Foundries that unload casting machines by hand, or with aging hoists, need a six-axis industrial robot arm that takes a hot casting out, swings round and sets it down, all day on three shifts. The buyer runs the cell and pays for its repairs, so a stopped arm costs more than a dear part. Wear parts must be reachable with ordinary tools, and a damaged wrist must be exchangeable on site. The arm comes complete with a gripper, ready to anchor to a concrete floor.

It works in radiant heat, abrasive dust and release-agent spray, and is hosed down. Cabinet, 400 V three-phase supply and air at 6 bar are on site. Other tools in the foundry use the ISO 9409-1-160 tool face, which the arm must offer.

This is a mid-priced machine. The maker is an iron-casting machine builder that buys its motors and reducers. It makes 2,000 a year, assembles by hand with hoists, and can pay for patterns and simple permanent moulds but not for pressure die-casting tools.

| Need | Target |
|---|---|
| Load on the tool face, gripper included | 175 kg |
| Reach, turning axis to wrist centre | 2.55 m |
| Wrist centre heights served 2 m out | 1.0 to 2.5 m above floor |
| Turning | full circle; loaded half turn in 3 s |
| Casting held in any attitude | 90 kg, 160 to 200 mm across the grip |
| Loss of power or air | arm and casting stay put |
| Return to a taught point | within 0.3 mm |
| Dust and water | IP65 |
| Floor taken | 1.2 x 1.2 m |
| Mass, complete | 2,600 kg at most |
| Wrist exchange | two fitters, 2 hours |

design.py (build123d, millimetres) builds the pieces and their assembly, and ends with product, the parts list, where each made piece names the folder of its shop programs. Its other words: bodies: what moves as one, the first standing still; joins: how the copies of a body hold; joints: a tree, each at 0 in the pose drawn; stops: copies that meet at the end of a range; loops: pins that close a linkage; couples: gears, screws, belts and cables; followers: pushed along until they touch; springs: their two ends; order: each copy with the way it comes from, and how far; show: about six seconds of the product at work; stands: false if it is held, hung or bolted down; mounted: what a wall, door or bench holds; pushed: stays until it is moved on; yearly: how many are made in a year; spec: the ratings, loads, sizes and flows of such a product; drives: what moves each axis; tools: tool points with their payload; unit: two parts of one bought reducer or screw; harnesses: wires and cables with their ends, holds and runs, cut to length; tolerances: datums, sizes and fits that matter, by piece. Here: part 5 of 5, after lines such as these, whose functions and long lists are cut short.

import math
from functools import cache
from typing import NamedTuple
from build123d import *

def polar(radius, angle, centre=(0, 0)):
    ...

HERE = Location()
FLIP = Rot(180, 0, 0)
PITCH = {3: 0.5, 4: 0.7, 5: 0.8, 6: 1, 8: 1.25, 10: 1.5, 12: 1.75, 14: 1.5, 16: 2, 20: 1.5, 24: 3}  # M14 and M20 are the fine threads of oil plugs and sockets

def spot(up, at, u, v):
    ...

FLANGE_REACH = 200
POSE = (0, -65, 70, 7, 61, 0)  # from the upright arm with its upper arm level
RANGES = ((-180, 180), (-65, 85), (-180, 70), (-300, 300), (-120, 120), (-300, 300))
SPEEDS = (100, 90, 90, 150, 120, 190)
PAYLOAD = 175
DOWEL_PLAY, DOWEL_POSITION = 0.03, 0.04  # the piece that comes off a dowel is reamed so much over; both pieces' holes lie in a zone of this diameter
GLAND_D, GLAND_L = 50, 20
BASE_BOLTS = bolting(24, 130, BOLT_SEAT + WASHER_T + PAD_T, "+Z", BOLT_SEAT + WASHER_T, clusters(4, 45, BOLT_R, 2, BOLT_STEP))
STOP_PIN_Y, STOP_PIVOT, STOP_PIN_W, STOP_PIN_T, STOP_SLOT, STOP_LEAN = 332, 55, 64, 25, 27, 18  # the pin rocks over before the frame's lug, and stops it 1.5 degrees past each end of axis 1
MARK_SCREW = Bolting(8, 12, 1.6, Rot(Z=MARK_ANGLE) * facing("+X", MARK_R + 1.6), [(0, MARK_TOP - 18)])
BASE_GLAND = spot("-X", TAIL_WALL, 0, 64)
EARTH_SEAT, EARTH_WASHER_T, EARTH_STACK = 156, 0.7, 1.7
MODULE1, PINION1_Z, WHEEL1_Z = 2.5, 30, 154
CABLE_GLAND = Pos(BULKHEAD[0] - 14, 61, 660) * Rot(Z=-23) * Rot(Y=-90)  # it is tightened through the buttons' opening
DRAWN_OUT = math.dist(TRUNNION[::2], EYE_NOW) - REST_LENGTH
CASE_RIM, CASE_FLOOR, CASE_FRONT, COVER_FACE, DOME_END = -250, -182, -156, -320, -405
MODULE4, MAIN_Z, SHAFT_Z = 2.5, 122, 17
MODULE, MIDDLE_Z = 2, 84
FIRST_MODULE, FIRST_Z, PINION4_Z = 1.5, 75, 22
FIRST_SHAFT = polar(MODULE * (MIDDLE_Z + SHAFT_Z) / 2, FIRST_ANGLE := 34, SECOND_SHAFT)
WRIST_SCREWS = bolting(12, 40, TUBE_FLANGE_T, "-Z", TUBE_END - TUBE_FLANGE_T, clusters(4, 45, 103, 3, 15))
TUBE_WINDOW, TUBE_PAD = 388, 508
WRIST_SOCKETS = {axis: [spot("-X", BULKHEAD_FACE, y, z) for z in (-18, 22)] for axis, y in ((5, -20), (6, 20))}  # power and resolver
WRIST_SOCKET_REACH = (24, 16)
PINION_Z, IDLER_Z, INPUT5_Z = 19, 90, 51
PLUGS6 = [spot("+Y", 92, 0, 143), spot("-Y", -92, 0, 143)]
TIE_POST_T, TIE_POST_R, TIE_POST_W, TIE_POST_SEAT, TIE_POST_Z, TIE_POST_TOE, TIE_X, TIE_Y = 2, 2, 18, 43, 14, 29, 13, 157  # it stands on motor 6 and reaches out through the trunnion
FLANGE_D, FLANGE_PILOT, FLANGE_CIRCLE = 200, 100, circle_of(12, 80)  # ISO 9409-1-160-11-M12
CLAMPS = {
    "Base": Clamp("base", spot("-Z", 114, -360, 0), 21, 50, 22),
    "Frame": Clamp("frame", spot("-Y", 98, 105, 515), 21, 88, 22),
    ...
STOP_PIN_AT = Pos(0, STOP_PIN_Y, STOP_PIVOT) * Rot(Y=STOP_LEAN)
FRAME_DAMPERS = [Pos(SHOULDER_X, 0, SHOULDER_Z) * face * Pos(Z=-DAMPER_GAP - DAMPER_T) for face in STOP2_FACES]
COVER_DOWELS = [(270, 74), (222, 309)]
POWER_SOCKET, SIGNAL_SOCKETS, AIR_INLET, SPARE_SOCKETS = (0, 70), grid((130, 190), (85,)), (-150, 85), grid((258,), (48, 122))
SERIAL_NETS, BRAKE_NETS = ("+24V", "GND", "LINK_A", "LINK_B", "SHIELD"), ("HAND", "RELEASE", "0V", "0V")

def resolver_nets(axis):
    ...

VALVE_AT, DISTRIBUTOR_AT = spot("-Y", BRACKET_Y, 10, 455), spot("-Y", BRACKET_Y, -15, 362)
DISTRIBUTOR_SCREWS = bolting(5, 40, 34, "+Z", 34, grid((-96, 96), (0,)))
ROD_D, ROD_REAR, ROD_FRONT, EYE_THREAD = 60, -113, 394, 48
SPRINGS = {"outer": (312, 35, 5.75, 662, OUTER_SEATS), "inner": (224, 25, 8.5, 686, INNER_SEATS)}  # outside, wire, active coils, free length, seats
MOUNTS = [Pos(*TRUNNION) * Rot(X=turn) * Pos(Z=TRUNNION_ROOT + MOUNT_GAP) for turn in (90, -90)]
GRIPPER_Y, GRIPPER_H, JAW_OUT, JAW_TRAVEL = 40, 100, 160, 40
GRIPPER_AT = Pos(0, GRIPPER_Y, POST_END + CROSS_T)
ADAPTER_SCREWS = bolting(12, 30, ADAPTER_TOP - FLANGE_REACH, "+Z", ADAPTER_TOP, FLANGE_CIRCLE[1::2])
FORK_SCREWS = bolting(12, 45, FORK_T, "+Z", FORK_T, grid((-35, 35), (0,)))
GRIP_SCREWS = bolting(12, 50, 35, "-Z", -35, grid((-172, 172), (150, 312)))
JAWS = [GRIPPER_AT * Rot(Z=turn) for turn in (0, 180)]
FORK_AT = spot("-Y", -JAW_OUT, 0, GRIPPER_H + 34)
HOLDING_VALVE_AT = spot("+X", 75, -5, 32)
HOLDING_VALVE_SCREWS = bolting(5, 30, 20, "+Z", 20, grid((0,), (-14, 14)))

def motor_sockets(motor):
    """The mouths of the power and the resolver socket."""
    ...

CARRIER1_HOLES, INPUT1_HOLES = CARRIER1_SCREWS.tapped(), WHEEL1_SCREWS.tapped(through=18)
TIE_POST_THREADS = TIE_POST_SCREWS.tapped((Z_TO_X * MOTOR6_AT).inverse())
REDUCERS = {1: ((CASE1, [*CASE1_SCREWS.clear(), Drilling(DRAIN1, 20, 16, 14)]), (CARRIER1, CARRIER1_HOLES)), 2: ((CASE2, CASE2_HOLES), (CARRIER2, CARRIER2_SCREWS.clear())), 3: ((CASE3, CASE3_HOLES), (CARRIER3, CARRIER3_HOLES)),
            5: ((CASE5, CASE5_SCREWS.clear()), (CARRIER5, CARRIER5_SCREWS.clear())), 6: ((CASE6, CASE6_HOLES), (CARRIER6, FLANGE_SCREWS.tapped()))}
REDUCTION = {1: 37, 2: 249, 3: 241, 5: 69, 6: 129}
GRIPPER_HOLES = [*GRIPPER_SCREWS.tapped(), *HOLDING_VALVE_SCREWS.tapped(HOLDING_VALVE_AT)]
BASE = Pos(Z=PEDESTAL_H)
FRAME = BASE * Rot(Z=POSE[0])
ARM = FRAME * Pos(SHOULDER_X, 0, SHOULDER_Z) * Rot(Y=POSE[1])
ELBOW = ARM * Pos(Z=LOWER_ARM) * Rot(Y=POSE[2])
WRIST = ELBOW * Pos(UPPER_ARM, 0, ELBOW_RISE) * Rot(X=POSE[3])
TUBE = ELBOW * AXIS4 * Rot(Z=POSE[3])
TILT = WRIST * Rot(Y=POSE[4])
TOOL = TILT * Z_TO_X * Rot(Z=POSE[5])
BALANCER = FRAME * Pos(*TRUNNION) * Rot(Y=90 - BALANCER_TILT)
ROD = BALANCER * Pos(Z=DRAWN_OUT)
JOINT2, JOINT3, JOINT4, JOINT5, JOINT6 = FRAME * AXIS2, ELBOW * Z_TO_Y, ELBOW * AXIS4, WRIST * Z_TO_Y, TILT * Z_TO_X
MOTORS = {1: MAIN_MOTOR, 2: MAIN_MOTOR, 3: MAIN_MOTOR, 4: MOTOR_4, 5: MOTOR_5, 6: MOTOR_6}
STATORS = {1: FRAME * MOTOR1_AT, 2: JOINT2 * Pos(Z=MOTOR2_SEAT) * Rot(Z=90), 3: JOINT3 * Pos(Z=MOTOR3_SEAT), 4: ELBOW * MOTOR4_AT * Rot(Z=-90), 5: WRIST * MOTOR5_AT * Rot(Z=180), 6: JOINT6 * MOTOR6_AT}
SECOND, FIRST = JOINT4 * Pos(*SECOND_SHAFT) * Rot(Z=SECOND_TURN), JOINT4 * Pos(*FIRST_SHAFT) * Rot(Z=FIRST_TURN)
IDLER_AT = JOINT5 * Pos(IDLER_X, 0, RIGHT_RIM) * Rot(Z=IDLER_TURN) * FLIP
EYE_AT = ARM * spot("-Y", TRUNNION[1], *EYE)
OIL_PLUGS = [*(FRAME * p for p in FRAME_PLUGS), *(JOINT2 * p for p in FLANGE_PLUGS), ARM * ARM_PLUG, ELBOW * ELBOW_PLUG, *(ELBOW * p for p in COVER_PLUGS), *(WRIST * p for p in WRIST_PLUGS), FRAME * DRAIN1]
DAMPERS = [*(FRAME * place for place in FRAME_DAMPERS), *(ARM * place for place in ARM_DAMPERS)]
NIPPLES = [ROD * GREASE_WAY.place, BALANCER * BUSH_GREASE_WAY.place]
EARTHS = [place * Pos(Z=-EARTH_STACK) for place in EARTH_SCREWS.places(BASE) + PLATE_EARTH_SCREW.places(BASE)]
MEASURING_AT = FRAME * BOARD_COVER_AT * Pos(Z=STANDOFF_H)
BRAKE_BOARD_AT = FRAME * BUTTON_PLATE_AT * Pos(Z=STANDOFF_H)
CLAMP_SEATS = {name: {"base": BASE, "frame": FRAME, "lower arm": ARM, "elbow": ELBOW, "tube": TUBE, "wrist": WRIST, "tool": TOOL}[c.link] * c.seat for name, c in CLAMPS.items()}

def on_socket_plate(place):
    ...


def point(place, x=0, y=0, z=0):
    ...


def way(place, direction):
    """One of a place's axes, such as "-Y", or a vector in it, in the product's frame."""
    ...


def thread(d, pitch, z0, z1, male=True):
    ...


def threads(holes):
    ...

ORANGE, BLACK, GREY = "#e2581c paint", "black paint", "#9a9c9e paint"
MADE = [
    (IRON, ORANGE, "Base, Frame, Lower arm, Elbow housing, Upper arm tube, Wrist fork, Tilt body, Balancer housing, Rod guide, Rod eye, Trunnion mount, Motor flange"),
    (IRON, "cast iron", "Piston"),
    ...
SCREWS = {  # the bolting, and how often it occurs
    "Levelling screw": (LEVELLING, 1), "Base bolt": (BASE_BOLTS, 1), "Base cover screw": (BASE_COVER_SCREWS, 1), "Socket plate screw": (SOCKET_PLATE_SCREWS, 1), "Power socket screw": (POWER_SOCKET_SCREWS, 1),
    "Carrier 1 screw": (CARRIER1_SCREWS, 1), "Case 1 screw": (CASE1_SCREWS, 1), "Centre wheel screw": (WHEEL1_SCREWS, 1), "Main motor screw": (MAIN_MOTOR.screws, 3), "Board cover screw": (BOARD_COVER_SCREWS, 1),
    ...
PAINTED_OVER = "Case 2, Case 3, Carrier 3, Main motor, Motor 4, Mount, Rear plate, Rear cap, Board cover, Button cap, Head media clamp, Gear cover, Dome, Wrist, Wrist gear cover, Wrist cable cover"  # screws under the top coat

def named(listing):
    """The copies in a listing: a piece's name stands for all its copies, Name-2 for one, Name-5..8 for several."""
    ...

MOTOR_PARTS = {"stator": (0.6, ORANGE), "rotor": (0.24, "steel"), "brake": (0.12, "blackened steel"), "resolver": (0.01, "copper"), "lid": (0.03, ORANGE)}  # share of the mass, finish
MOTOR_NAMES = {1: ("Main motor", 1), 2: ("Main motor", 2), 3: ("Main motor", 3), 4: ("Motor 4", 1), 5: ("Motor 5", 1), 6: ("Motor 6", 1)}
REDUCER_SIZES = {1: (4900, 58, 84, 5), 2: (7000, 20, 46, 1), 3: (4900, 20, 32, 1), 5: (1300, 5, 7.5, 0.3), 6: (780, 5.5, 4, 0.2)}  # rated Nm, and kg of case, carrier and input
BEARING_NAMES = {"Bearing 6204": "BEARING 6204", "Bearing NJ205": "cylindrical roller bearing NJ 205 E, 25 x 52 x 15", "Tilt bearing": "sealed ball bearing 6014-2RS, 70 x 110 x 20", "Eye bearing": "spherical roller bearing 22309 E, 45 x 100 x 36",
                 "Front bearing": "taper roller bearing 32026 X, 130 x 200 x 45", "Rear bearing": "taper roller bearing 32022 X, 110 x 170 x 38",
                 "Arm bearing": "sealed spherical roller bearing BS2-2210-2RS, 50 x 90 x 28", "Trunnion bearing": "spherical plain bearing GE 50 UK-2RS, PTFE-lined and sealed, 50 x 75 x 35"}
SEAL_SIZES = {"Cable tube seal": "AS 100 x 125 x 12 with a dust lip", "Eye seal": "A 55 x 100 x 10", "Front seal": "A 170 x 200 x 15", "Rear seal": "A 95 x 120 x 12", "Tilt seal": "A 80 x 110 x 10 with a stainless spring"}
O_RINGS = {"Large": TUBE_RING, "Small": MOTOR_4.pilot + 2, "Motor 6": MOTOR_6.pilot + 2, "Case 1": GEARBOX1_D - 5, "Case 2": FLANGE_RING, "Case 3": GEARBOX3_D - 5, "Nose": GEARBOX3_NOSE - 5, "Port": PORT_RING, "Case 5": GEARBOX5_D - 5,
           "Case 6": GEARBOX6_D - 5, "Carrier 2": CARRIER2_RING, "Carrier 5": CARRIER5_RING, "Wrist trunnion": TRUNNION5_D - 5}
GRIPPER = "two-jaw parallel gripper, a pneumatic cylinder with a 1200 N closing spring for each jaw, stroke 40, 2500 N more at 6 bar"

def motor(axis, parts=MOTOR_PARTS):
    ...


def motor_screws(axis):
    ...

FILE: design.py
def motor_case(axis):
    return motor(axis, ("stator", "brake", "resolver", "lid")) + ", " + motor_screws(axis)


SUN_ON_MOTOR = (2, 3, 6)  # these reducers come with their sun gears apart; each goes on its motor's shaft at the bench, and in with the motor


def gearbox(axis):
    return ", ".join(f"Gearbox {axis} {part}" for part in ("case", "carrier") + ("input",) * (axis not in SUN_ON_MOTOR))


def clamps(*links):
    return ", ".join(f"{name} clamp" + f", {name} clamp screw" * bool(c.grip) for name, c in CLAMPS.items() if c.link in links)


def bought(name, finish, material, grams=0, tapped=()):
    return {"bought": name, "finish": finish, "material": material, **({"grams": round(grams)} if grams else {}), **({"threads": tapped} if tapped else {})}


PIECES = {name: {"folder": name.lower().replace(" ", "_"), "material": material, "finish": finish} for material, finish, names in MADE for name in names.split(", ")}
PIECES["Piston rod"]["threads"] = [thread(EYE_THREAD, 2, ROD_FRONT, ROD_FRONT - 68, False)]
PIECES["Rod eye"]["threads"] = [thread(EYE_THREAD, 2, ROD_FRONT - 62, ROD_FRONT - 5)]
PIECES |= {name: {"bought": f"ISO4762 M{joint.size}x{joint.length:g}", "finish": "blackened steel"} for name, (joint, _) in SCREWS.items()}
PIECES |= {f"{name} screw": {**PIECES[f"{name} screw"], "finish": finish} for finish, names in ((ORANGE, PAINTED_OVER), ("zinc steel", "Earth, Cheek")) for name in names.split(", ")}
PIECES |= {f"{MOTOR_NAMES[k][0]} {part}": bought(f"AC servo motor {m.side} square, {m.torque} Nm, 400 V {m.amps} A, with resolver, thermistor and 24 V brake", finish, "steel", 1000 * m.kg * share,
                                                   threads(TIE_POST_THREADS * ((k, part) == (6, "stator"))))
           for k, m in MOTORS.items() for part, (share, finish) in MOTOR_PARTS.items()}
PIECES |= {f"Gearbox {k} {part}": bought(f"cycloidal reducer, {rated} Nm, {REDUCTION[k]}:1, with main bearings and seal", ORANGE if part != "input" else "steel", "steel", 1000 * kg, threads(holes))
           for k, (rated, *masses) in REDUCER_SIZES.items() for part, kg, holes in zip(("case", "carrier", "input"), masses, (REDUCERS[k][0][1], REDUCERS[k][1][1], INPUT1_HOLES * (k == 1)))}
PIECES |= {f"{name} {part}": bought(kind, "steel", "bearing steel 100Cr6") for name, kind in BEARING_NAMES.items() for part in ("inner", "outer")}
PIECES |= {f"{name} O-ring": {"bought": f"ORING {bore:g}x3"} for name, bore in O_RINGS.items()}
PIECES |= {name: bought(f"radial lip seal DIN 3760 {size}, FKM", "black rubber", "rubber FKM") for name, size in SEAL_SIZES.items()}
PIECES |= {f"{name} clamp": bought(f"cable clamp {c.bore} mm on an M8 spacer, {c.stand} high", "blackened steel", "steel", tapped=[thread(8, PITCH[8], 0, 14 if c.grip else -10, not c.grip)]) for name, c in CLAMPS.items()}
PIECES |= {
    "Base bolt": bought("socket cap screw M24 x 130, 8.8", "blackened steel", "steel", tapped=[thread(24, PITCH[24], 0, -BASE_BOLTS.length)]),
    "Base washer": {"bought": "ISO7089 M24"},
    "Cable guide washer": {"bought": "ISO7089 M8"},
    "Mark washer": {"bought": "ISO7089 M8"},
    "Cheek washer": {"bought": "ISO7089 M8"},
    "Stop axle": {"bought": "ISO2338 20x70"},
    "Grip screw": bought("adjustable gripper M12 x 50 with a serrated carbide face", "blackened steel", "steel", tapped=[thread(12, PITCH[12], 0, -GRIP_SCREWS.length)]),
    "Holding valve": bought("double pilot-operated check valve, flanged on the cylinder ports", "aluminium", "aluminium", 130),
    "Small oil plug": bought("oil plug DIN 908 M14 x 1.5 with bonded seal", "zinc steel", "steel", tapped=[thread(14, PITCH[14], 0, -12)]),
    "Grease nipple": bought("flush grease nipple M8", "zinc steel", "steel", tapped=[thread(8, PITCH[8], -1, -9)]),
    **{name: bought(f"split compression cable gland for a {GLAND_D} bore, with an insert for {ways}, IP67", "black rubber", "rubber NBR", 90)
       for name, ways in (("Cable gland", "7 cables and 17 cores"), ("Base gland", "a hose, a cable and 35 cores"))},
    "Rod seal": bought("reciprocating rod seal, U-ring 60 x 70 x 7", "black rubber", "rubber NBR"),
    "Rod wiper": bought("metal-cased wiper seal 60 x 74 x 5/8", "black rubber", "rubber NBR"),
    "Wrist power socket": bought("M23 power socket, 8 poles, 630 V, potted, with M20 x 1.5 thread and O-ring, IP67", "nickel", "brass", 60, [thread(20, PITCH[20], 0, -10)]),
    "Wrist signal socket": bought("screened M12 socket, 12 poles, potted, with M20 x 1.5 thread and O-ring, IP67", "nickel", "brass", 35, [thread(20, PITCH[20], 0, -10)]),
    "Board screw": {"bought": "ISO4762 M3x8"},
    "Standoff": {"bought": "STANDOFF M3x10"},
    "Cover dowel": {"bought": "ISO2338 8x24"},
    "Flange dowel": {"bought": "ISO2338 12x24"},
    "Grip nut": {"bought": "ISO4032 M12"},
    "Wrist dowel": {"bought": "ISO2338 8x24"},
    "Earth washer": bought("serrated lock washer DIN 6798 A 6.4", "zinc steel", "spring steel"),
    "Oil plug": bought("oil plug DIN 908 M20 x 1.5 with bonded seal", ORANGE, "steel", tapped=[thread(20, PITCH[20], 0, -12)]),
    "Lock nut": bought("self-locking bearing nut KMK 20, M100 x 2", "steel", "steel", tapped=[thread(100, 2, 0, 18, False)]),
    "Wheel key": bought("parallel key DIN 6885 A 8 x 7 x 22", "steel", "steel C45"),
    "Middle key": bought("parallel key DIN 6885 A 10 x 8 x 28", "steel", "steel C45"),
    "Main key": bought("parallel key DIN 6885 A 20 x 12 x 40", "steel", "steel C45"),
    "Power socket": bought("heavy-duty bulkhead socket 24 B with flange gasket, 32 poles and leading earth contacts on its housing, 500 V 20 A", GREY, "aluminium", 350),
    "Signal socket": bought("M23 flange socket, 12 poles", "nickel", "brass", 80),
    "Air inlet": bought("bulkhead fitting M20 x 1.5 for 8 mm hose", "nickel", "brass", tapped=[thread(20, PITCH[20], 0, -20)]),
    "Inlet nut": bought("thin nut M20 x 1.5", "nickel", "brass", tapped=[thread(20, PITCH[20], 0, 6, False)]),
    "Blanking cap": bought("blanking cap with sealing lip for a 32 x 56 cut-out", "black plastic", "PA6", 12),
    "Valve": bought("5/2 double-solenoid valve, bistable, 24 V 2 W, G1/4", "aluminium", "aluminium", 450),
    "Distributor": bought("sensor and valve distribution box, 24 V", "black plastic", "PA6", 300),
    "Gripper body": bought(GRIPPER, "dark grey paint", "aluminium", 19000, threads(GRIPPER_HOLES)),
    "Gripper jaw": bought(GRIPPER, "blackened steel", "steel", 4500, threads(FORK_SCREWS.tapped(FORK_AT))),
}

BODIES = {
    "base": "Base",
    "stop pin": "Stop pin",
    "frame": f"Frame, Gearbox 1 case, Case 1 screw, Cable tube seal, {motor_case(1)}, {motor_case(2)}, Large O-ring-1..2, Case 1 O-ring, Case 2 O-ring, Oil plug-1..4, Oil plug-11, Board cover, Board cover screw, Measuring board, Button plate, Brake board, "
             f"{clamps('frame')}, Button pad, Button cap, Button cap screw, Standoff, Board screw, Gearbox 2 case, Motor flange, Case 2 screw, Case 2 holding screw, Trunnion mount, Trunnion bearing outer, Mount screw, "
             "Cable gland, Board gasket, Button gasket, Cheek screw, Cheek washer, Damper-1..2, Damper plate-1..2, Damper screw-1..2, Lower arm shaft, Arm bearing inner",
    "centre wheel": "Gearbox 1 input, Centre wheel, Centre wheel screw",
    "rotor 1": "Main motor rotor-1, Axis 1 pinion",
    "rotor 2": "Main motor rotor-2, Gearbox 2 input",
    "lower arm": "Lower arm, Gearbox 2 carrier, Carrier 2 screw, Cable guide, Cable guide washer, Cable guide screw, Damper-3..4, Damper screw-3..4, Eye pin, Eye pin screw, Eye spacer, Eye bearing inner, Gearbox 3 carrier, Carrier 3 screw, "
                 f"Damper plate-3..4, Arm bearing outer, Carrier 2 O-ring, Port O-ring, Oil plug-5, Clamp pad-1, {clamps('lower arm')}",
    "balancer": "Balancer housing, Rear plate, Rear plate screw, Cap gasket, Rear cap, Rear cap screw, Rod guide, Rod guide screw, Rod bush, Rod seal, Rod wiper, Grease nipple-2, Outer spring, Inner spring, Trunnion bearing inner",
    "piston": "Piston, Piston screw, Piston rod, Rod eye, Eye bearing outer, Eye seal, Grease nipple-1",
    "elbow": f"Elbow housing, Gearbox 3 case, Case 3 screw, {motor_case(3)}, {motor_case(4)}, Large O-ring-3, Small O-ring-1, Case 3 O-ring, Nose O-ring, Oil plug-6..8, Gear cover, Gear cover gasket, Gear cover screw, Cover dowel, Cable dome, Dome screw, "
             f"{clamps('elbow')}, Bearing 6204 outer-1..2, Bearing NJ205 outer-1..2, Front bearing outer, Rear bearing outer, Front seal, Rear seal, Valve bracket, Bracket screw, Valve, Distributor, Valve screw",
    "rotor 3": "Main motor rotor-3, Gearbox 3 input",
    "rotor 4": "Motor 4 rotor, Axis 4 pinion",
    "first shaft": "First pinion shaft, First wheel, Wheel key, Bearing 6204 inner-1..2",
    "second shaft": "Second pinion shaft, Middle wheel, Middle key, Bearing NJ205 inner-1..2",
    "upper arm": "Upper arm tube, Main wheel, Main key, Lock nut, Bearing spacer, Wrist seal, Cable cover gasket, Front bearing inner, Rear bearing inner, Window plug, Clamp pad-2, Wrist screw, Wrist fork, Wrist gear cover, Wrist gear cover screw, Wrist cable cover, "
                 f"Wrist cable cover screw, {clamps('tube', 'wrist')}, {motor_case(5)}, Small O-ring-2, Case 5 O-ring, Wrist gasket, Wrist dowel, Oil plug-9..10, Idler pin, Bearing 6204 inner-3, Gearbox 5 case, Case 5 screw, Wrist trunnion, Wrist trunnion screw, Wrist trunnion O-ring, Tilt bearing inner, "
                 "Wrist bulkhead, Bulkhead screw, Wrist power socket, Wrist signal socket",
    "rotor 5": "Motor 5 rotor, Motor pinion",
    "idler": "Idler, Bearing 6204 outer-3",
    "input wheel": "Input wheel, Gearbox 5 input",
    "tilt": f"Tilt body, Gearbox 5 carrier, Carrier 5 screw, Tilt bearing outer, Tilt seal, {motor_case(6)}, Motor 6 O-ring, Gearbox 6 case, Case 6 screw, Case 6 O-ring, Carrier 5 O-ring, Small oil plug, Tie post, Tie post screw",
    "rotor 6": "Motor 6 rotor, Gearbox 6 input",
    "tool": "Gearbox 6 carrier, Tool flange, Tool flange screw, Flange dowel, Tool adapter, Adapter screw, Tool post, Cross plate, Gripper body, Gripper screw, Holding valve, Holding valve screw, Tool clamp",
    "jaw 1": "Gripper jaw-1, Gripper fork-1, Gripper fork screw-1..2, Grip screw-1..4, Grip nut-1..4",
    "jaw 2": "Gripper jaw-2, Gripper fork-2, Gripper fork screw-3..4, Grip screw-5..8, Grip nut-5..8",
}
# The earth screws go in dry. All others and the rod eye's thread go in with thread locker, which also seals the threads that go through a wall
WELDED = {"Floor plate": "Pedestal wall", "Top plate": "Pedestal wall, Pedestal pad", "Pedestal wall-1": "Pedestal wall-2, Pedestal wall-4", "Pedestal wall-3": "Pedestal wall-2, Pedestal wall-4", "Tool post": "Tool adapter, Cross plate"}
PRESSED = {  # hubs and the front bearing's inner ring are shrunk on warm, not pressed
    "Frame": "Cable tube seal, Lower arm shaft, Cable gland", "Board cover": "Standoff-1..6", "Button plate": "Standoff-7..10", "Main motor rotor-1": "Axis 1 pinion", "Main motor rotor-2": "Gearbox 2 input",
    "Main motor rotor-3": "Gearbox 3 input", "Motor 4 rotor": "Axis 4 pinion", "Motor 5 rotor": "Motor pinion", "Motor 6 rotor": "Gearbox 6 input", "Gearbox 5 input": "Input wheel",
    "Balancer housing": "Trunnion bearing inner", "Rod guide": "Rod bush, Rod seal, Rod wiper", "Rod eye": "Eye bearing outer, Eye seal", "Lower arm": "Arm bearing outer", "Cable tube": "Tube hood",
    "Elbow housing": "Front seal, Cover dowel, Front bearing outer, Rear bearing outer", "Gear cover": "Rear seal", "First pinion shaft": "First wheel, Bearing 6204 inner-1..2",
    "Second pinion shaft": "Middle wheel, Bearing NJ205 inner-1..2", "Idler pin": "Wrist fork, Bearing 6204 inner-3", "Idler": "Bearing 6204 outer-3", "Tilt body": "Tilt bearing outer, Tilt seal",
    "Base": "Stop axle, Base gland", "Tool flange": "Flange dowel", "Upper arm tube": "Front bearing inner, Main wheel, Wrist dowel",
}
DOWEL_HOLES = {"Elbow housing": [(CASE_RIM + 5, *p) for p in COVER_DOWELS], "Gear cover": [(CASE_RIM - 5, *p) for p in COVER_DOWELS],
               "Tool flange": [(*FLANGE_CIRCLE[0], FLANGE_REACH - 5)], "Tool adapter": [(*FLANGE_CIRCLE[0], FLANGE_REACH + 5)]}
BONDED = {f"Damper plate-{k + 1}": f"Damper-{k + 1}" for k in range(len(DAMPERS))}

LINKS = ("base", "frame", "lower arm", "elbow", "upper arm", "tilt", "tool")
AXES = (BASE, JOINT2, JOINT3, JOINT4, JOINT5, JOINT6)
SHAFTS = {"centre wheel": ("frame", FRAME), "rotor 1": ("frame", STATORS[1]), "rotor 2": ("frame", JOINT2), "rotor 3": ("elbow", JOINT3), "second shaft": ("elbow", SECOND), "first shaft": ("elbow", FIRST),
          "rotor 4": ("elbow", STATORS[4]), "input wheel": ("upper arm", JOINT5), "idler": ("upper arm", IDLER_AT * FLIP), "rotor 5": ("upper arm", STATORS[5]), "rotor 6": ("tilt", JOINT6)}
REDUCER_INPUTS = {1: "centre wheel", 2: "rotor 2", 3: "rotor 3", 5: "input wheel", 6: "rotor 6"}
MESHES = [  # axis, the driving shaft with its gear and teeth, the driven shaft with its gear and teeth
    (1, "rotor 1", "Axis 1 pinion-1", PINION1_Z, "centre wheel", "Centre wheel-1", WHEEL1_Z),
    (4, "second shaft", "Second pinion shaft-1", SHAFT_Z, "axis 4", "Main wheel-1", MAIN_Z),
    (4, "first shaft", "First pinion shaft-1", SHAFT_Z, "second shaft", "Middle wheel-1", MIDDLE_Z),
    (4, "rotor 4", "Axis 4 pinion-1", PINION4_Z, "first shaft", "First wheel-1", FIRST_Z),
    (5, "idler", "Idler-1", IDLER_Z, "input wheel", "Input wheel-1", INPUT5_Z),
    (5, "rotor 5", "Motor pinion-1", PINION_Z, "idler", "Idler-1", IDLER_Z),
]
RATIOS = {k: REDUCTION.get(k, 1) * math.prod(mesh[6] / mesh[3] for mesh in MESHES if mesh[0] == k) for k in MOTORS}
EFFICIENCY, OVERLOAD = 0.8, 2.4
RATED = {k: min(m.torque * RATIOS[k] * EFFICIENCY, REDUCER_SIZES[k][0] if k in REDUCER_SIZES else math.inf) for k, m in MOTORS.items()}  # the lesser of motor and reducer
STROKE = 148  # at its end the springs take 9100 Nm off axis 2; at 45 degrees, 5600


def joint(name, kind, on, moves, place, axis="+Z", **more):
    return {"name": name, "type": kind, "on": on, "moves": moves, "at": point(place), "axis": way(place, axis), **more}


def put(listing, place=None, direction="+Z", travel=200):
    copies = [listing] if listing.startswith("@") else named(listing)
    if place is None:
        return {"put": copies}
    return {"put": copies, "from": way(place, direction), "travel": travel} if isinstance(direction, str) else {"put": copies, "path": [way(place, move) for move in direction]}


def each(listings, *how):
    """Several steps from one side; semicolons part them."""
    return [put(listing, *how) for listing in listings.split("; ")]


def built(name, steps, *how):
    """A group that is built aside and then put in."""
    return [{"group": name, "steps": steps}, put("@" + name, *how)]


def motor_fitted(axis, extras):
    return [*built(f"motor {axis}", [put(motor(axis)), *each(extras, STATORS[axis], "-Z", 100)], STATORS[axis], "+Z", 450), put(motor_screws(axis), STATORS[axis], "+Z", 300)]


def dampers_fitted(*numbers):
    return [step for k in numbers for at in [DAMPERS[k - 1]] for step in (*built(f"damper {k}", [put(f"Damper plate-{k}"), put(f"Damper-{k}", at)], at, [(0, 0, 10), (0, 100, 0)] if k > len(FRAME_DAMPERS) else "+Z", 60), put(f"Damper screw-{k}", at, "+Z", 60))]


ORDER = [
    put("Floor plate"), *each("Pedestal wall-1; Pedestal wall-2; Pedestal wall-3; Pedestal wall-4", HERE, "+Z", 900), *each("Top plate; Pedestal pad; Levelling screw; Guide sleeve", HERE),
    *built("foot", [put("Frame"), put("Cable tube seal", BASE, "-Z"), *built("gearbox 1", [put(gearbox(1)), *each("Case 1 O-ring; Centre wheel; Centre wheel screw", BASE)], BASE, "-Z"),
                    *each("Case 1 screw; Large O-ring-4; Cable tube", BASE, "-Z", 300),
                    *built("base", [put("Base"), put("Stop pin", BASE), put("Stop axle", BASE, "+Y"), *each("Mark washer; Mark screw", BASE * MARK_SCREW.place, "+Z", 40)], BASE, "-Z", 300),
                    *each("Carrier 1 screw; Base clamp", BASE, "-Z", 300), put("Base clamp screw", BASE), put("Tube hood", BASE, [(0, 0, 22), (0, -200, 0), (0, 0, 600)]),
                    put("Frame clamp", FRAME, [(0, -200, 0), (0, 0, 600)]), put("Shoulder clamp", FRAME, [(0, 100, 0), (0, 0, 600)]), put("Frame clamp screw", FRAME, "+Y"), *each("Cheek washer; Cheek screw", FRAME, "-Y")], BASE),
    *(step for copies, side in (("1..4", 1), ("5..8", -1)) for step in each(f"Base washer-{copies}; Base bolt-{copies}", BASE, [(0, 0, 135), (100, 300 * side, 0)])),
    *dampers_fitted(1, 2), *built("gearbox 2", [put(gearbox(2)), put("Carrier 2 O-ring", JOINT2, "-Z")], JOINT2), put("Case 2 holding screw", JOINT2),
    *built("lower arm", [
        put("Lower arm"), put("Arm bearing inner, Arm bearing outer", ARM, "-Y"), *dampers_fitted(3, 4),
        *each("Cable guide; Cable guide washer; Cable guide screw", ARM, "-Y", 300),
        put("Foot clamp", ARM, [(0, -5, 0), (-60, 0, 48), (0, 300, 0)]), put("Foot clamp screw", ARM, "+Y"), put("Head media clamp", ARM, [(0, 5, 0), (0, 0, 120), (0, -200, 0)]), put("Head media clamp screw", ARM, "-Y"),
        put("Head clamp", ARM, [(90, 0, 0), (0, 0, 100), (0, -200, 0)]), *each("Clamp pad-1; Head clamp screw", ARM, "-X"),
        # A press holds the piston down on the springs while it is screwed to the rod. Four M12 screws in the rear plate then jack the rod out, and come out once the mounts are bolted on. A bead of sealant then closes the joint between rear plate and housing.
        *built("balancer", [
            put("Balancer housing"), *built("rod guide", [put("Rod guide"), put("Rod bush-1", BALANCER, "-Z"), *each("Rod bush-2; Rod seal; Rod wiper", BALANCER), put("Grease nipple-2", NIPPLES[1])], BALANCER, "+Z", 350), put("Rod guide screw", BALANCER),
            *built("rod", [put("Rod eye"), *each("Eye bearing inner, Eye bearing outer; Eye seal-1; Eye spacer-1", EYE_AT), *each("Eye seal-2; Eye spacer-2", EYE_AT, "-Z"), put("Grease nipple-1", ROD), put("Piston rod", ROD, "-Z")], ROD, "+Z", 500),
            put("Outer spring, Inner spring", BALANCER, "-Z", 550), *each("Piston; Piston screw; Rear plate; Rear plate screw", BALANCER, "-Z", 250),
            *(put(f"Trunnion bearing inner-{k}, Trunnion bearing outer-{k}", FRAME * at) for k, at in enumerate(MOUNTS, 1))], BALANCER, [(0, -3, 0), (0, 0, -600)]),
        *each("Eye pin; Eye pin screw", ARM, "-Y")], FRAME * Rot(Y=-10), [(0, -8, 0), (0, 0, 700)]),
    *each("Carrier 2 screw; Case 2 O-ring; Motor flange; Case 2 screw", JOINT2), put("Lower arm shaft", JOINT2, "-Z"),
    *motor_fitted(1, "Large O-ring-1; Axis 1 pinion"), *motor_fitted(2, "Large O-ring-2; Gearbox 2 input"),
    *(put(f"Trunnion mount-{k}", FRAME * at, [(0, 0, 45), (-200, 0, 0)]) for k, at in enumerate(MOUNTS, 1)),
    put("Mount screw", FRAME, "-X"), *each("Cap gasket; Rear cap; Rear cap screw", BALANCER, "-Z"), put("Cable gland", FRAME, [(*polar(GLAND_L + 1, 157), 0), (-42, 0, 0), (0, 200, 0)]),
    *built("upper arm", [
        put("Elbow housing"), *each("Front bearing inner, Front bearing outer; Front seal; Upper arm tube", JOINT4, "+Z", 560),
        *each("Bearing spacer; Rear bearing inner, Rear bearing outer; Bearing NJ205 outer-1", JOINT4, "-Z"),
        put("Tube clamp", TUBE, [(10, 0, 0), (0, 0, 200)]), *each("Clamp pad-2; Tube clamp screw", TUBE, "-X"), put("Main key", TUBE, [(15, 0, 0), (0, 0, -150)]), *each("Main wheel; Lock nut", JOINT4, "-Z"),  # once the wheel is cold, the nut draws wheel, cone and spacer solid with 100 kN
        # Each gear shaft gets its wheel and its bearings, or their inner ring, on the press. The two then slide into their seats together, in mesh
        {"group": "first shaft", "steps": [put("First pinion shaft"), put("Wheel key", FIRST, "+X"), *each("First wheel; Bearing 6204 inner-1, Bearing 6204 outer-1", FIRST),
                                           put("Bearing 6204 inner-2, Bearing 6204 outer-2", FIRST, "-Z")]},
        {"group": "second shaft", "steps": [put("Second pinion shaft"), put("Middle key", SECOND, "+X"), *each("Middle wheel; Bearing NJ205 inner-2, Bearing NJ205 outer-2", SECOND, "-Z"),
                                            put("Bearing NJ205 inner-1", SECOND)]},
        *built("gear shafts", [put("@first shaft"), put("@second shaft", JOINT4 * Rot(Z=FIRST_ANGLE), "-X", 60)], JOINT4, "-Z"),
        *each("Cover dowel; Gear cover gasket", JOINT4, "-Z"),
        *built("gear cover", [put("Gear cover"), put("Rear seal", JOINT4)], JOINT4, "-Z"), put("Gear cover screw", JOINT4, "-Z"),
        *built("gearbox 3", [put(gearbox(3)), *each("Case 3 O-ring; Nose O-ring", JOINT3), put("Port O-ring", JOINT3, "-Z")], JOINT3, "-Z"), put("Case 3 screw", JOINT3, "-Z"),
        *motor_fitted(3, "Large O-ring-3; Gearbox 3 input"), *motor_fitted(4, "Small O-ring-1; Axis 4 pinion")], JOINT3),
    put("Carrier 3 screw", JOINT3, "-Z"),
    *(put(f"{name} clamp", CLAMP_SEATS[name], "+Z", 100) for name, c in CLAMPS.items() if c.link == "elbow"),
    *each("Earth washer-1..2; Earth screw-1..2", BASE, "+Z", 100), put("Base gland", BASE, "-X", 320),
    *built("socket plate", [put("Socket plate"), *each("Power socket, Signal socket, Air inlet, Blanking cap; Power socket screw, Signal socket screw", BASE, "-X"),
                            *each("Inlet nut; Earth washer-3; Earth screw-3; Socket gasket", BASE, "+X")], BASE, "-X"), put("Socket plate screw", BASE, "-X"),
    *each("Valve bracket; Bracket screw", ELBOW), *each("Valve, Distributor; Valve screw", ELBOW, "-Y"),
    put("Wrist dowel", TUBE),

    *built("wrist", [
        put("Wrist fork"), *(put(f"{name} clamp", CLAMP_SEATS[name], "+Z", 100) for name in ("Cheek", "Wrist")),
        *built("gearbox 5", [put(gearbox(5)), put("Case 5 O-ring, Carrier 5 O-ring", JOINT5)], JOINT5, "-Z"), put("Case 5 screw", JOINT5, "-Z"),
        *built("tilt body", [put("Tilt body"), *each("Tilt bearing inner, Tilt bearing outer; Tilt seal", JOINT5), *built("drive 6", [put(gearbox(6)), put("Case 6 O-ring", JOINT6, "-Z"), *motor_fitted(6, "Motor 6 O-ring; Gearbox 6 input")], JOINT6, "+Z", 250),
                             *each("Case 6 screw; Tool flange; Tool flange screw; Flange dowel", JOINT6)], WRIST, [(0, 4.5, 0), (300, 0, 0)]),
        put("Carrier 5 screw", JOINT5, "-Z"), put("Tie post", TILT, [(0, 15, 0), (-6, 0, 0), (0, 200, 0)]), put("Tie post screw", JOINT5),
        *built("trunnion", [put("Wrist trunnion"), put("Wrist trunnion O-ring", JOINT5, "-Z")], JOINT5), put("Wrist trunnion screw", JOINT5), *motor_fitted(5, "Small O-ring-2; Motor pinion"),
        *each("Wrist seal; Wrist bulkhead; Bulkhead screw; Wrist power socket, Wrist signal socket", TUBE, "-Z"),
        *built("idler", [put("Idler"), *each("Bearing 6204 inner-3, Bearing 6204 outer-3; Idler pin", IDLER_AT)], IDLER_AT), *each("Input wheel; Wrist gasket; Wrist gear cover; Wrist gear cover screw", JOINT5, "-Z")], TUBE, "+Z", 100),
    *(put(f"Wrist screw-{3 * k + 1}..{3 * k + 3}", TUBE * WRIST_SCREWS.place, [(0, 0, 45), (*WRIST_SCREWS.points[3 * k + 1], 0)]) for k in range(4)),
    *built("measuring board", [put("Board cover"), put("Standoff-1..6", MEASURING_AT, "-Z"), *each("Board gasket; Measuring board; Board screw-1..6", MEASURING_AT)], MEASURING_AT, "-Z"), put("Board cover screw", MEASURING_AT, "-Z"),
    *built("brake board", [put("Button plate"), put("Standoff-7..10", BRAKE_BOARD_AT, "-Z"), *each("Button gasket; Brake board; Board screw-7..10", BRAKE_BOARD_AT)], FRAME, "-X"), *each("Button pad; Button cap; Button cap screw", FRAME, "-X"),
    *each("Base gasket; Base cover; Base cover screw", BASE, "+Z", 100), *each("Cable dome; Dome screw", JOINT4, "-Z"), *each("Cable cover gasket; Wrist cable cover; Wrist cable cover screw", JOINT5), put("Window plug", TUBE, "-X", 60),
    *(put(f"Oil plug-{k}", at, "+Z", 20) for k, at in enumerate(OIL_PLUGS, 1)), *(put(f"Small oil plug-{k}", JOINT6 * at, "+Z", 20) for k, at in enumerate(PLUGS6, 1)),
    *built("gripper", [
        put("Cross plate"), *each("Tool post; Tool adapter", TOOL, "-Z"), put("Gripper body, Gripper jaw", TOOL), put("Gripper screw", TOOL, "-Z", 60), *each("Holding valve; Holding valve screw", TOOL, "+X"),
        *(step for k, jaw in enumerate(JAWS, 1) for step in (*each(f"Gripper fork-{k}; Gripper fork screw-{2 * k - 1}..{2 * k}", TOOL * jaw, "-Y"),
                                                                     *each(f"Grip nut-{4 * k - 3}..{4 * k}; Grip screw-{4 * k - 3}..{4 * k}", TOOL * jaw, "+Y", 60)))], TOOL, "+Z", 60),
    *(put(f"Adapter screw-{k}", TOOL, [(0, 0, 40), (*p, 0)]) for k, p in enumerate(ADAPTER_SCREWS.points, 1)), put("Tool clamp", CLAMP_SEATS["Tool"], "+Z", 60),
]

# Supply rails, all from the cabinet:
#   motor phases, 400 V, 16, 16, 16, 10, 6.5 and 4.5 A: from its six drives through the power socket; one screened hybrid cable, which also holds the brake's pair, goes to each motor.
#     Where the harness twists, 430 degrees a metre in axis 1 and 360 in axis 4, these have no jackets: their cores lie loose in a copper braid that carries the screens on
#   earth: from the power socket's leading contacts to the base and the socket plate, from the base to the braid, and a core to each motor;
#     the resolvers' screens go to the measuring board's chassis net, and on to the braid, the frame and the signal socket's shell
#   RELEASE and HAND, 24 V 3.6 A: power socket to brake board, and from there one pair to each brake; the stop chain opens the drives' contactors and drops RELEASE, and a clamp diode
#     across each coil lets its brake close in 25 ms
#   +24V, 0.5 A: signal socket to measuring board, which feeds and reads each resolver and thermistor through one screened cable; without the cabinet, its 3.6 V cell goes on pulsing the resolvers
#   tool supply, 24 V 1 A: second signal socket to the distributor, which feeds the valve and the gripper's two switches; air at 6 bar from the inlet to the valve;
#     the holding valve on the gripper shuts the air in if a hose bursts
POWER_CABLES = {1: (4, 12.8), 2: (4, 12.8), 3: (4, 12.8), 4: (2.5, 11), 5: (1, 8.5), 6: (0.75, 7.9)}  # mm2, diameter
BRAKE_MM2, BRAKE_AMPS = 0.5, 0.6
COLOURS = ("white", "brown", "green", "yellow", "grey", "pink", "blue", "red")  # DIN 47100
TOOL_NETS = ("TOOL24V", "OPEN", "TOOL0V", "SHUT", "GRIP", "LET_GO")
ROUND_PLUGS = ("M23 8", "M12 12")  # of a motor and of its resolver; their metal shells clamp the screens


def end(copy, by, mouth, turn=None, **more):
    return {"on": copy, "by": by, "at": point(mouth), "out": way(mouth, "+Z"), **({"exit": turn} if turn else {}), **more}


def motor_ends(axis, turn=None):
    """Round angled plugs on the open motors, crimp housings on those inside the wrist."""
    mouths = [STATORS[axis] * mouth for mouth in motor_sockets(MOTORS[axis])]
    return {f"{name} {axis}": end(motor(axis, ["stator"]), by, mouth, turn, **({"keyed": f"insert in position {axis}"} if turn else {"row": way(mouth, "+X")}))
            for name, by, mouth in zip(("motor", "resolver"), ROUND_PLUGS if turn else ("Mini-Fit 2x4", "Micro-Fit 2x5"), mouths)}


def inlet(copy, by, place, depth, **more):
    return end("Socket plate-1", by, on_socket_plate(place) * FLIP * Pos(Z=depth), drawn=copy, **more)


def wrist_ends(axis, inside=False):
    """The plugs on the wrist's bulkhead, or the backs of its sockets."""
    sockets = zip(("power", "signal"), ROUND_PLUGS, WRIST_SOCKETS[axis], WRIST_SOCKET_REACH)
    if inside:
        return {f"wrist {kind} {axis}": end("Wrist bulkhead-1", by, WRIST * place * FLIP * Pos(Z=10), drawn=f"Wrist {kind} socket-{axis - 4}") for kind, by, place, _ in sockets}
    return {f"wrist {kind} {axis}": end(f"Wrist {kind} socket-{axis - 4}", by, WRIST * place * Pos(Z=reach), keyed=f"insert in position {axis}") for kind, by, place, reach in sockets}


def earth_ring(number, out):
    place = EARTHS[number - 1]
    return {"on": f"Earth screw-{number}", "by": "ring M6", "at": point(place, z=EARTH_WASHER_T), "out": way(BASE, out), "row": way(place, "+Z")}


def holds(listing):
    return {name: {"by": f"{name} clamp-1", "at": point(CLAMP_SEATS[name], z=CLAMPS[name].stand), "along": way(CLAMP_SEATS[name], "+X")} for name in listing.split(", ")}


def branch(place, at, direction):
    return {"at": point(place, *at), "along": way(place, direction)}


def led(place, *points):
    return [point(place, *p) for p in points]


def pin(at, net, number):
    """Where a jacket ends, a core goes by its net."""
    return net if at.endswith("strip") else str(number)


def cable(kind, d, start, finish, nets, amps, first=1):
    return {"kind": kind, "d": d, "from": start, "to": finish, "cores": [[net, pin(start, net, first + k), str(k + 1), *(("bare", 0) if net == "SHIELD" else (COLOURS[k], amps))] for k, net in enumerate(nets)]}


def resolver_cable(axis, start, finish, first=1):
    return cable("8x0.14 screened robot cable", 5.4, start, finish, resolver_nets(axis), 0.05, first)


def motor_cores(axis):
    """Net, colour, mm2 and amps, in the order of a motor's pins: phases, earth, brake, and the screen's drain wire."""
    mm2 = POWER_CABLES[axis][0]
    return [*((f"{phase}{axis}", colour, mm2, MOTORS[axis].amps) for phase, colour in zip("UVW", ("brown", "black", "grey"))), (f"PE{axis}", "green-yellow", mm2, 0),
            (f"BRAKE{axis}", "white", BRAKE_MM2, BRAKE_AMPS), (f"RETURN{axis}", "blue", BRAKE_MM2, BRAKE_AMPS), ("BRAID", "violet", 1, 0)]


def motor_cable(axis, start, finish):
    mm2, d = POWER_CABLES[axis]
    return {"kind": f"4x{mm2}+2x{BRAKE_MM2} screened robot cable", "d": d, "from": start, "to": finish,
            "cores": [[net, pin(start, net, k), pin(finish, net, k), f"{colour} {size} mm2", amps] for k, (net, colour, size, amps) in enumerate(motor_cores(axis), 1)]}


def core(start, finish, net, colour, mm2, amps):
    return [net, start, finish, f"{mm2} mm2 PTFE flex 600 V {colour}", amps]


HARNESSES = [
    {"name": "Robot", "after": "Distributor-1",
     "ends": {"power": inlet("Power socket-1", "heavy-duty 32", POWER_SOCKET, 16, amps=20, fitted_in_place=True), "signal": inlet("Signal socket-1", "M23 12", SIGNAL_SOCKETS[0], 12),
              "tool signal": inlet("Signal socket-2", "M23 12", SIGNAL_SOCKETS[1], 12, keyed="insert turned by 20 degrees"),
              "air": end("Air inlet-1", "fitting", on_socket_plate(AIR_INLET) * FLIP * Pos(Z=20)),
              "earth": earth_ring(1, "-X"), "braid earth": earth_ring(2, "-X"), "plate earth": earth_ring(3, "+Y"),
              "frame strip": {"by": "strip", "body": "frame", **branch(CLAMP_SEATS["Frame"], (14, 0, CLAMPS["Frame"].stand), "+X")},
              "dome strip": {"by": "strip", "body": "elbow", **branch(CLAMP_SEATS["Dome"], (14, 0, CLAMPS["Dome"].stand), "+X")},
              "link": {"board": "Measuring board-1", "ref": "J1"}, **{f"resolvers {k}": {"board": "Measuring board-1", "ref": f"J{k + 1}", "keyed": "by the length of its tail, and a label"} for k in (1, 2, 3)},
              "brake supply": {"board": "Brake board-1", "ref": "J1", "keyed": "by the length of its tail, and a label"}, "brakes": {"board": "Brake board-1", "ref": "J2"},
              **motor_ends(1, way(FRAME, "-Z")), **motor_ends(2, way(FRAME, "-X")), **motor_ends(3, way(ELBOW, "+Y")), **motor_ends(4, way(ELBOW, "+X")), **wrist_ends(5), **wrist_ends(6),
              "distributor": end("Distributor-1", "M12 8", ELBOW * DISTRIBUTOR_AT * Pos(10, 0, DISTRIBUTOR_SCREWS.grip), way(ELBOW, "+X")),
              "valve": end("Valve-1", "fitting", ELBOW * VALVE_AT * spot("+X", 52, -10, 17))},
     "holds": {**holds("Base, Frame, Shoulder, Foot, Head, Head media, Elbow, Elbow media, Dome"), "Tube": {**holds("Tube")["Tube"], "after": "Wrist screw-12"},
               "bay": branch(BASE * BASE_GLAND, (0, 0, 22), "-Z"), "wall": {"by": "Base gland-1", **branch(BASE * BASE_GLAND, (0, 0, -8), "-Z")},
               "cheek": branch(FRAME, (188, 78, 498), "+Y"), "deck": branch(FRAME, (178, 160, 495), "+Y"),
               "gland": {"by": "Cable gland-1", **branch(FRAME * CABLE_GLAND, (0, 0, -8), "+Z")}, "boards": branch(FRAME * CABLE_GLAND, (0, 0, 18), "+Z"),
               "elbow": branch(ELBOW, (190, 235, 130), "-Z"), "flange": branch(TUBE, (0, 0, TUBE_PAD + 16), "+Z")},
     "runs": [
         {"via": ["power", 180, "bay"], "cover": "ties"}, {"via": ["tool signal", 280, "bay"], "cover": "sleeve"}, *([plug, length, "bay"] for plug, length in (("signal", 240), ("air", 245), ("braid earth", 185))),
         ["power", 240, "earth"], ["power", 135, "plate earth"],
         ["bay", 30, "wall", 66, "Base"], {"via": ["Base", 860, *led(BASE, (-200, 10, 45), (-50, 20, 45), (15, 10, 140), (5, 0, 260), (-15, 0, 400), (20, 5, 495)), "Frame"], "cover": "braid"},
         {"via": ["Frame", 14, "frame strip"], "cover": "braid"}, {"via": ["frame strip", 468, *led(FRAME, (195, -50, 495), (255, -230, 462)), "Shoulder"], "cover": "braid"},
         {"via": ["frame strip", 106, "cheek"], "cover": "ties"}, ["cheek", 83, "deck"], {"via": ["cheek", 400, *led(FRAME, (120, 75, 490), (20, 55, 570)), "gland"], "cover": "ties"}, ["gland", 26, "boards"],
         *(["deck", length, plug] for plug, length in (("motor 1", 135), ("motor 2", 300), ("resolver 1", 170), ("resolver 2", 290))),
         *(["boards", length, plug] for plug, length in (("link", 112), ("resolvers 1", 205), ("resolvers 2", 185), ("resolvers 3", 170), ("brake supply", 145), ("brakes", 135))),
         {"via": ["Shoulder", 775, *led(FRAME, (305, -320, 670)), *led(ARM, (15, -290, 50)), "Foot"], "cover": "braid"},
         {"via": ["Foot", 565, *led(ARM, (-20, -300, 740)), "Head"], "cover": "braid"},
         {"via": ["Foot", 480, *led(ARM, (60, -300, 700)), "Head media"], "cover": "braid"},
         {"via": ["Head", 1000, *led(ELBOW, (-53, -434, 167), (-20, -340, 420), (90, -170, 500)), "Elbow"], "cover": "conduit 32"},
         {"via": ["Head media", 950, *led(ELBOW, (7, -375, 175), (70, -280, 320)), "Elbow media"], "cover": "conduit 23"},
         ["Elbow media", 220, "distributor"], ["Elbow media", 210, "valve"],
         {"via": ["Elbow", 495, *led(ELBOW, (205, 130, 425), (205, 230, 330)), "elbow"], "cover": "conduit 32"},
         *(["elbow", length, plug] for plug, length in (("motor 3", 200), ("motor 4", 195), ("resolver 3", 240), ("resolver 4", 190))),
         {"via": ["elbow", 555, *led(ELBOW, (140, 200, -25), (0, 175, -15)), "Dome"], "cover": "sleeve"},
         ["Dome", 14, "dome strip"], {"via": ["dome strip", 1250, *led(ELBOW, (-330, 125, 35), (-372, 40, 145), (-325, 0, 205), (0, 0, 200)), "Tube"], "cover": "braid"},
         ["Tube", 16, "flange"], *({"via": ["flange", 81, f"wrist power {k}"], "cover": "braid"} for k in WRIST_SOCKETS), *(["flange", 115, f"wrist signal {k}"] for k in WRIST_SOCKETS)],
     "wires": [
         ["PE", "power.PE1", "earth.1", "4 mm2 green-yellow"], ["PE", "power.PE2", "plate earth.1", "4 mm2 green-yellow"], core("braid earth.1", "frame strip.BRAID", "BRAID", "violet", 4, 0),
         core("link.6", "frame strip.BRAID", "SHIELD>BRAID", "violet", 0.75, 0),
         *(core(f"power.{4 * k - 3 + j}", f"frame strip.{c[0]}", *c) for k in MOTORS for j, c in enumerate(motor_cores(k)[:4])),
         *(core(f"brakes.{k}", f"frame strip.BRAKE{k}", *motor_cores(k)[4]) for k in MOTORS),
         *(core(f"brakes.{k + 6}", f"frame strip.RETURN{k}", f"0V>RETURN{k}", *motor_cores(k)[5][1:]) for k in MOTORS),
         *(core(f"dome strip.{c[0]}", f"wrist power {k}.{j}", *c) for k in WRIST_SOCKETS for j, c in enumerate(motor_cores(k), 1)),
         *(core(f"power.{25 + j}", f"brake supply.{j + 1}", net, COLOURS[j], 0.75, 3.6) for j, net in enumerate(BRAKE_NETS)),
         *(core(f"tool signal.{j + 1}", f"frame strip.{net}", net, COLOURS[j], 0.25, 1) for j, net in enumerate(TOOL_NETS))],
     "cables": [
         *(motor_cable(k, "frame strip", "dome strip" if k in WRIST_SOCKETS else f"motor {k}") for k in MOTORS),
         *(resolver_cable(k, f"resolvers {(k + 1) // 2}", f"wrist signal {k}" if k in WRIST_SOCKETS else f"resolver {k}", 10 - 9 * (k % 2)) for k in MOTORS),
         cable("4x0.14 screened robot cable", 4.4, "signal", "link", SERIAL_NETS, 0.5),
         cable("6x0.25 robot cable", 5.6, "frame strip", "distributor", TOOL_NETS, 1), {"kind": "PU hose 8x6", "d": 8, "from": "air", "to": "valve"}]},
    {"name": "Wrist", "after": "Wrist power socket-1",
     "ends": {**wrist_ends(5, True), **wrist_ends(6, True), **motor_ends(5), **motor_ends(6)},
     "holds": {**holds("Cheek"), "fork": branch(WRIST, (-375, 52, 0), (0.7, 0.7, 0)), "tilt": {"tie": "Tie post-1", **branch(TILT, (TIE_X, TIE_Y, TIE_POST_Z - 5), "-X")}},
     "runs": [
         {"via": ["wrist power 5", 135, "motor 5"], "cover": "braid"}, ["wrist signal 5", 140, "resolver 5"], {"via": ["wrist power 6", 87, "fork"], "cover": "braid"}, ["wrist signal 6", 90, "fork"],
         {"via": ["fork", 315, *led(WRIST, (-335, 90, 0), (-250, 125, -45)), "Cheek",
                  590, *led(WRIST, (0, 137, -80), (56, 137, -56), (80, 138, 0), (54, 141, 54), (0, 145, 72), (-52, 150, 42), (-68, 154, -15), (-28, 157, -66), (12, 157, -45)), "tilt"], "cover": "braid"},
         {"via": ["tilt", 116, *led(TILT, (-16, 124, 3)), "motor 6"], "cover": "braid"}, ["tilt", 120, *led(TILT, (-16, 124, 3)), "resolver 6"]],
     "wires": [core(f"wrist power {k}.{j}", f"motor {k}.{j}", *c) for k in WRIST_SOCKETS for j, c in enumerate(motor_cores(k), 1)],
     "cables": [resolver_cable(k, f"wrist signal {k}", f"resolver {k}") for k in WRIST_SOCKETS]},
    {"name": "Solenoid", "after": "Distributor-1",
     "ends": {"coil": end("Valve-1", "M8 3", ELBOW * VALVE_AT * Pos(-70, 0, 30)), "output": end("Distributor-1", "M8 3", ELBOW * DISTRIBUTOR_AT * Pos(-45, 0, DISTRIBUTOR_SCREWS.grip))},
     "runs": [["coil", 120, "output"]], "cables": [cable("3x0.25 cable", 4.2, "output", "coil", ("GRIP", "TOOL0V", "LET_GO"), 0.1)]},
    {"name": "Gripper",
     "ends": {**{f"port {k}": end("Valve-1", "fitting", ELBOW * VALVE_AT * spot("+Y", 24, x, 17)) for k, x in (("A", -20), ("B", 10))},
              "inputs": end("Distributor-1", "M8 4", ELBOW * DISTRIBUTOR_AT * spot("+Y", 17, -82, 17)),
              **{f"cylinder {k}": end("Holding valve-1", "fitting", TOOL * GRIPPER_AT * HOLDING_VALVE_AT * Pos(x, 0, HOLDING_VALVE_SCREWS.grip)) for k, x in (("A", -15), ("B", 15))},
              "switches": end("Gripper body-1", "M8 4", TOOL * GRIPPER_AT * spot("+X", 75, 40, 32))},
     "holds": {**holds("Hose, Wrist, Tool"), "bracket": branch(ELBOW, (20, 120, 400), "+X")},
     "runs": [
         *([port, length, *led(ELBOW, (x, 0, 605), (-70, 90, 500)), "bracket"] for port, x, length in (("port A", -20, 450), ("port B", 10, 465), ("inputs", -97, 520))),
         {"via": ["bracket", 187, "Hose"], "cover": "conduit 23"},
         {"via": ["Hose", 995, *led(ELBOW, (400, 200, 250), (506, 118, 347)), "Wrist"], "cover": "conduit 23"},
         {"via": ["Wrist", 1680, *led(ELBOW, (866, 39, 420)), *led(WRIST, (80, 200, 120), (190, 170, -130)), *led(TILT, (330, 110, -100), (380, -11, -140), (460, -115, -85)), "Tool"], "cover": "conduit 23"},
         *(["Tool", length, port] for port, length in (("cylinder A", 270), ("cylinder B", 260), ("switches", 230)))],
     "cables": [*({"kind": "PU hose 8x6", "d": 8, "from": f"port {k}", "to": f"cylinder {k}"} for k in "AB"), cable("4x0.25 robot cable", 4.7, "inputs", "switches", TOOL_NETS[:4], 0.1)]},
]

product = {
    "name": "Six-axis foundry robot, 175 kg, 2.55 m, on its pedestal",
    "yearly": 2000,
    "pieces": PIECES,
    "bodies": {body: named(listing) for body, listing in BODIES.items()},
    "joins": [[other, *named(one), kind] for kind, table in (("weld", WELDED), ("press", PRESSED), ("glue", BONDED), ("snap", {"Upper arm tube": "Window plug", "Socket plate": "Blanking cap"})) for one, others in table.items() for other in named(others)],
    "joints": [
        *(joint(f"axis {k + 1}", "hinge", LINKS[k], LINKS[k + 1], AXES[k], range=[limit - POSE[k] for limit in RANGES[k]]) for k in range(6)),
        *(joint(shaft, "hinge", on, shaft, place) for shaft, (on, place) in SHAFTS.items()),
        joint("stop pin", "hinge", "base", "stop pin", BASE * STOP_PIN_AT, "+Y", range=[-2 * STOP_LEAN, 0]),
        joint("balancer", "hinge", "frame", "balancer", BALANCER, "+Y"),
        joint("piston", "slide", "balancer", "piston", ROD, range=[-round(DRAWN_OUT + 1), round(STROKE + 1 - DRAWN_OUT)]),
        *(joint(f"jaw {k}", "slide", "tool", f"jaw {k}", TOOL * jaw, "+Y", range=[0, JAW_TRAVEL]) for k, jaw in enumerate(JAWS, 1)),
    ],
    "stops": [{"joint": f"jaw {k}", "at": at, "between": [f"Gripper jaw-{k}", "Gripper body-1"]} for k in (1, 2) for at in (0, JAW_TRAVEL)]
    + [{"joint": "stop pin", "at": at, "between": ["Stop pin-1", "Base-1"]} for at in (-2 * STOP_LEAN, 0)],
    "followers": [{"joint": "stop pin", "between": ["Stop pin-1", "Frame-1"], "pushed": True}],
    "loops": [{"between": ["piston", "lower arm"], "at": point(EYE_AT), "axis": way(ARM, "+Y")}],
    "couples": [
        *({"follows": shaft, "drive": f"axis {k}", "ratio": REDUCTION[k] * (-1 if k in (1, 3) else 1), "between": [f"Gearbox {k} input-1", f"Gearbox {k} {'case' if k in (1, 3) else 'carrier'}-1"], "unit": True}
          for k, shaft in REDUCER_INPUTS.items()),
        *({"follows": fast, "drive": slow, "ratio": -slow_z / fast_z, "between": [fast_gear, slow_gear]} for _, fast, fast_gear, fast_z, slow, slow_gear, slow_z in MESHES),
    ],
    "springs": [{"copy": f"{which.capitalize()} spring-1", "from": ["piston", point(ROD, z=seats[0])], "to": ["balancer", point(BALANCER, z=seats[1])]} for which, (*_, seats) in SPRINGS.items()],
    "drives": [
        *({"joint": f"axis {k}", "by": named(motor(k, ("stator", "rotor"))), "rated": int(RATED[k]), "peak": int(RATED[k] * OVERLOAD), "speed": SPEEDS[k - 1], "brake": True} for k in MOTORS),
        *({"joint": f"jaw {k}", "by": ["Gripper body-1", f"Gripper jaw-{k}"], "rated": 2500, "peak": 2500, "speed": 80} for k in (1, 2)),  # one valve works both jaws, and stays as it is without power
    ],
    # The gripper's 60 kg are part of the payload. The wrist bears a load moment of 1300 Nm: 115 kg in the jaws up to 65 degrees from plumb, and 100 kg held level
    "tools": [{"on": "Tool flange-1", "at": point(TOOL, z=FLANGE_REACH), "payload_kg": PAYLOAD}],
    "tolerances": {name: {"features": [{"at": list(at), "size": "H7", "position": DOWEL_POSITION} for at in holes]} for name, holes in DOWEL_HOLES.items()},
    "order": ORDER,
    "harnesses": HARNESSES,
    "show": [
        {"move": {"axis 2": 70, "axis 3": -65, "axis 4": -7, "axis 5": 19}, "seconds": 1.2},
        {"move": {"axis 2": 110, "axis 3": -60, "axis 5": -26, "axis 6": 90}, "seconds": 0.8},
        {"move": {"jaw 1": 30, "jaw 2": 30}, "seconds": 0.4},
        {"move": {"axis 1": -100, "axis 2": 65, "axis 3": -85, "axis 4": 83, "axis 5": 0, "axis 6": -90}, "seconds": 1.4},
        {"move": {"axis 1": -180, "axis 2": 105, "axis 3": -55, "axis 4": -7, "axis 5": -26, "axis 6": 0}, "seconds": 1.2},
        {"move": {"jaw 1": 0, "jaw 2": 0}, "seconds": 0.4},
        {"move": {f"axis {k}": 0 for k in MOTORS}, "seconds": 2},
    ],
    "stands": False,
    "mounted": ["Floor plate-1"],
    "spec": {"grams": (1700 + 560 + 60) * 1000, "volts": 400},
}
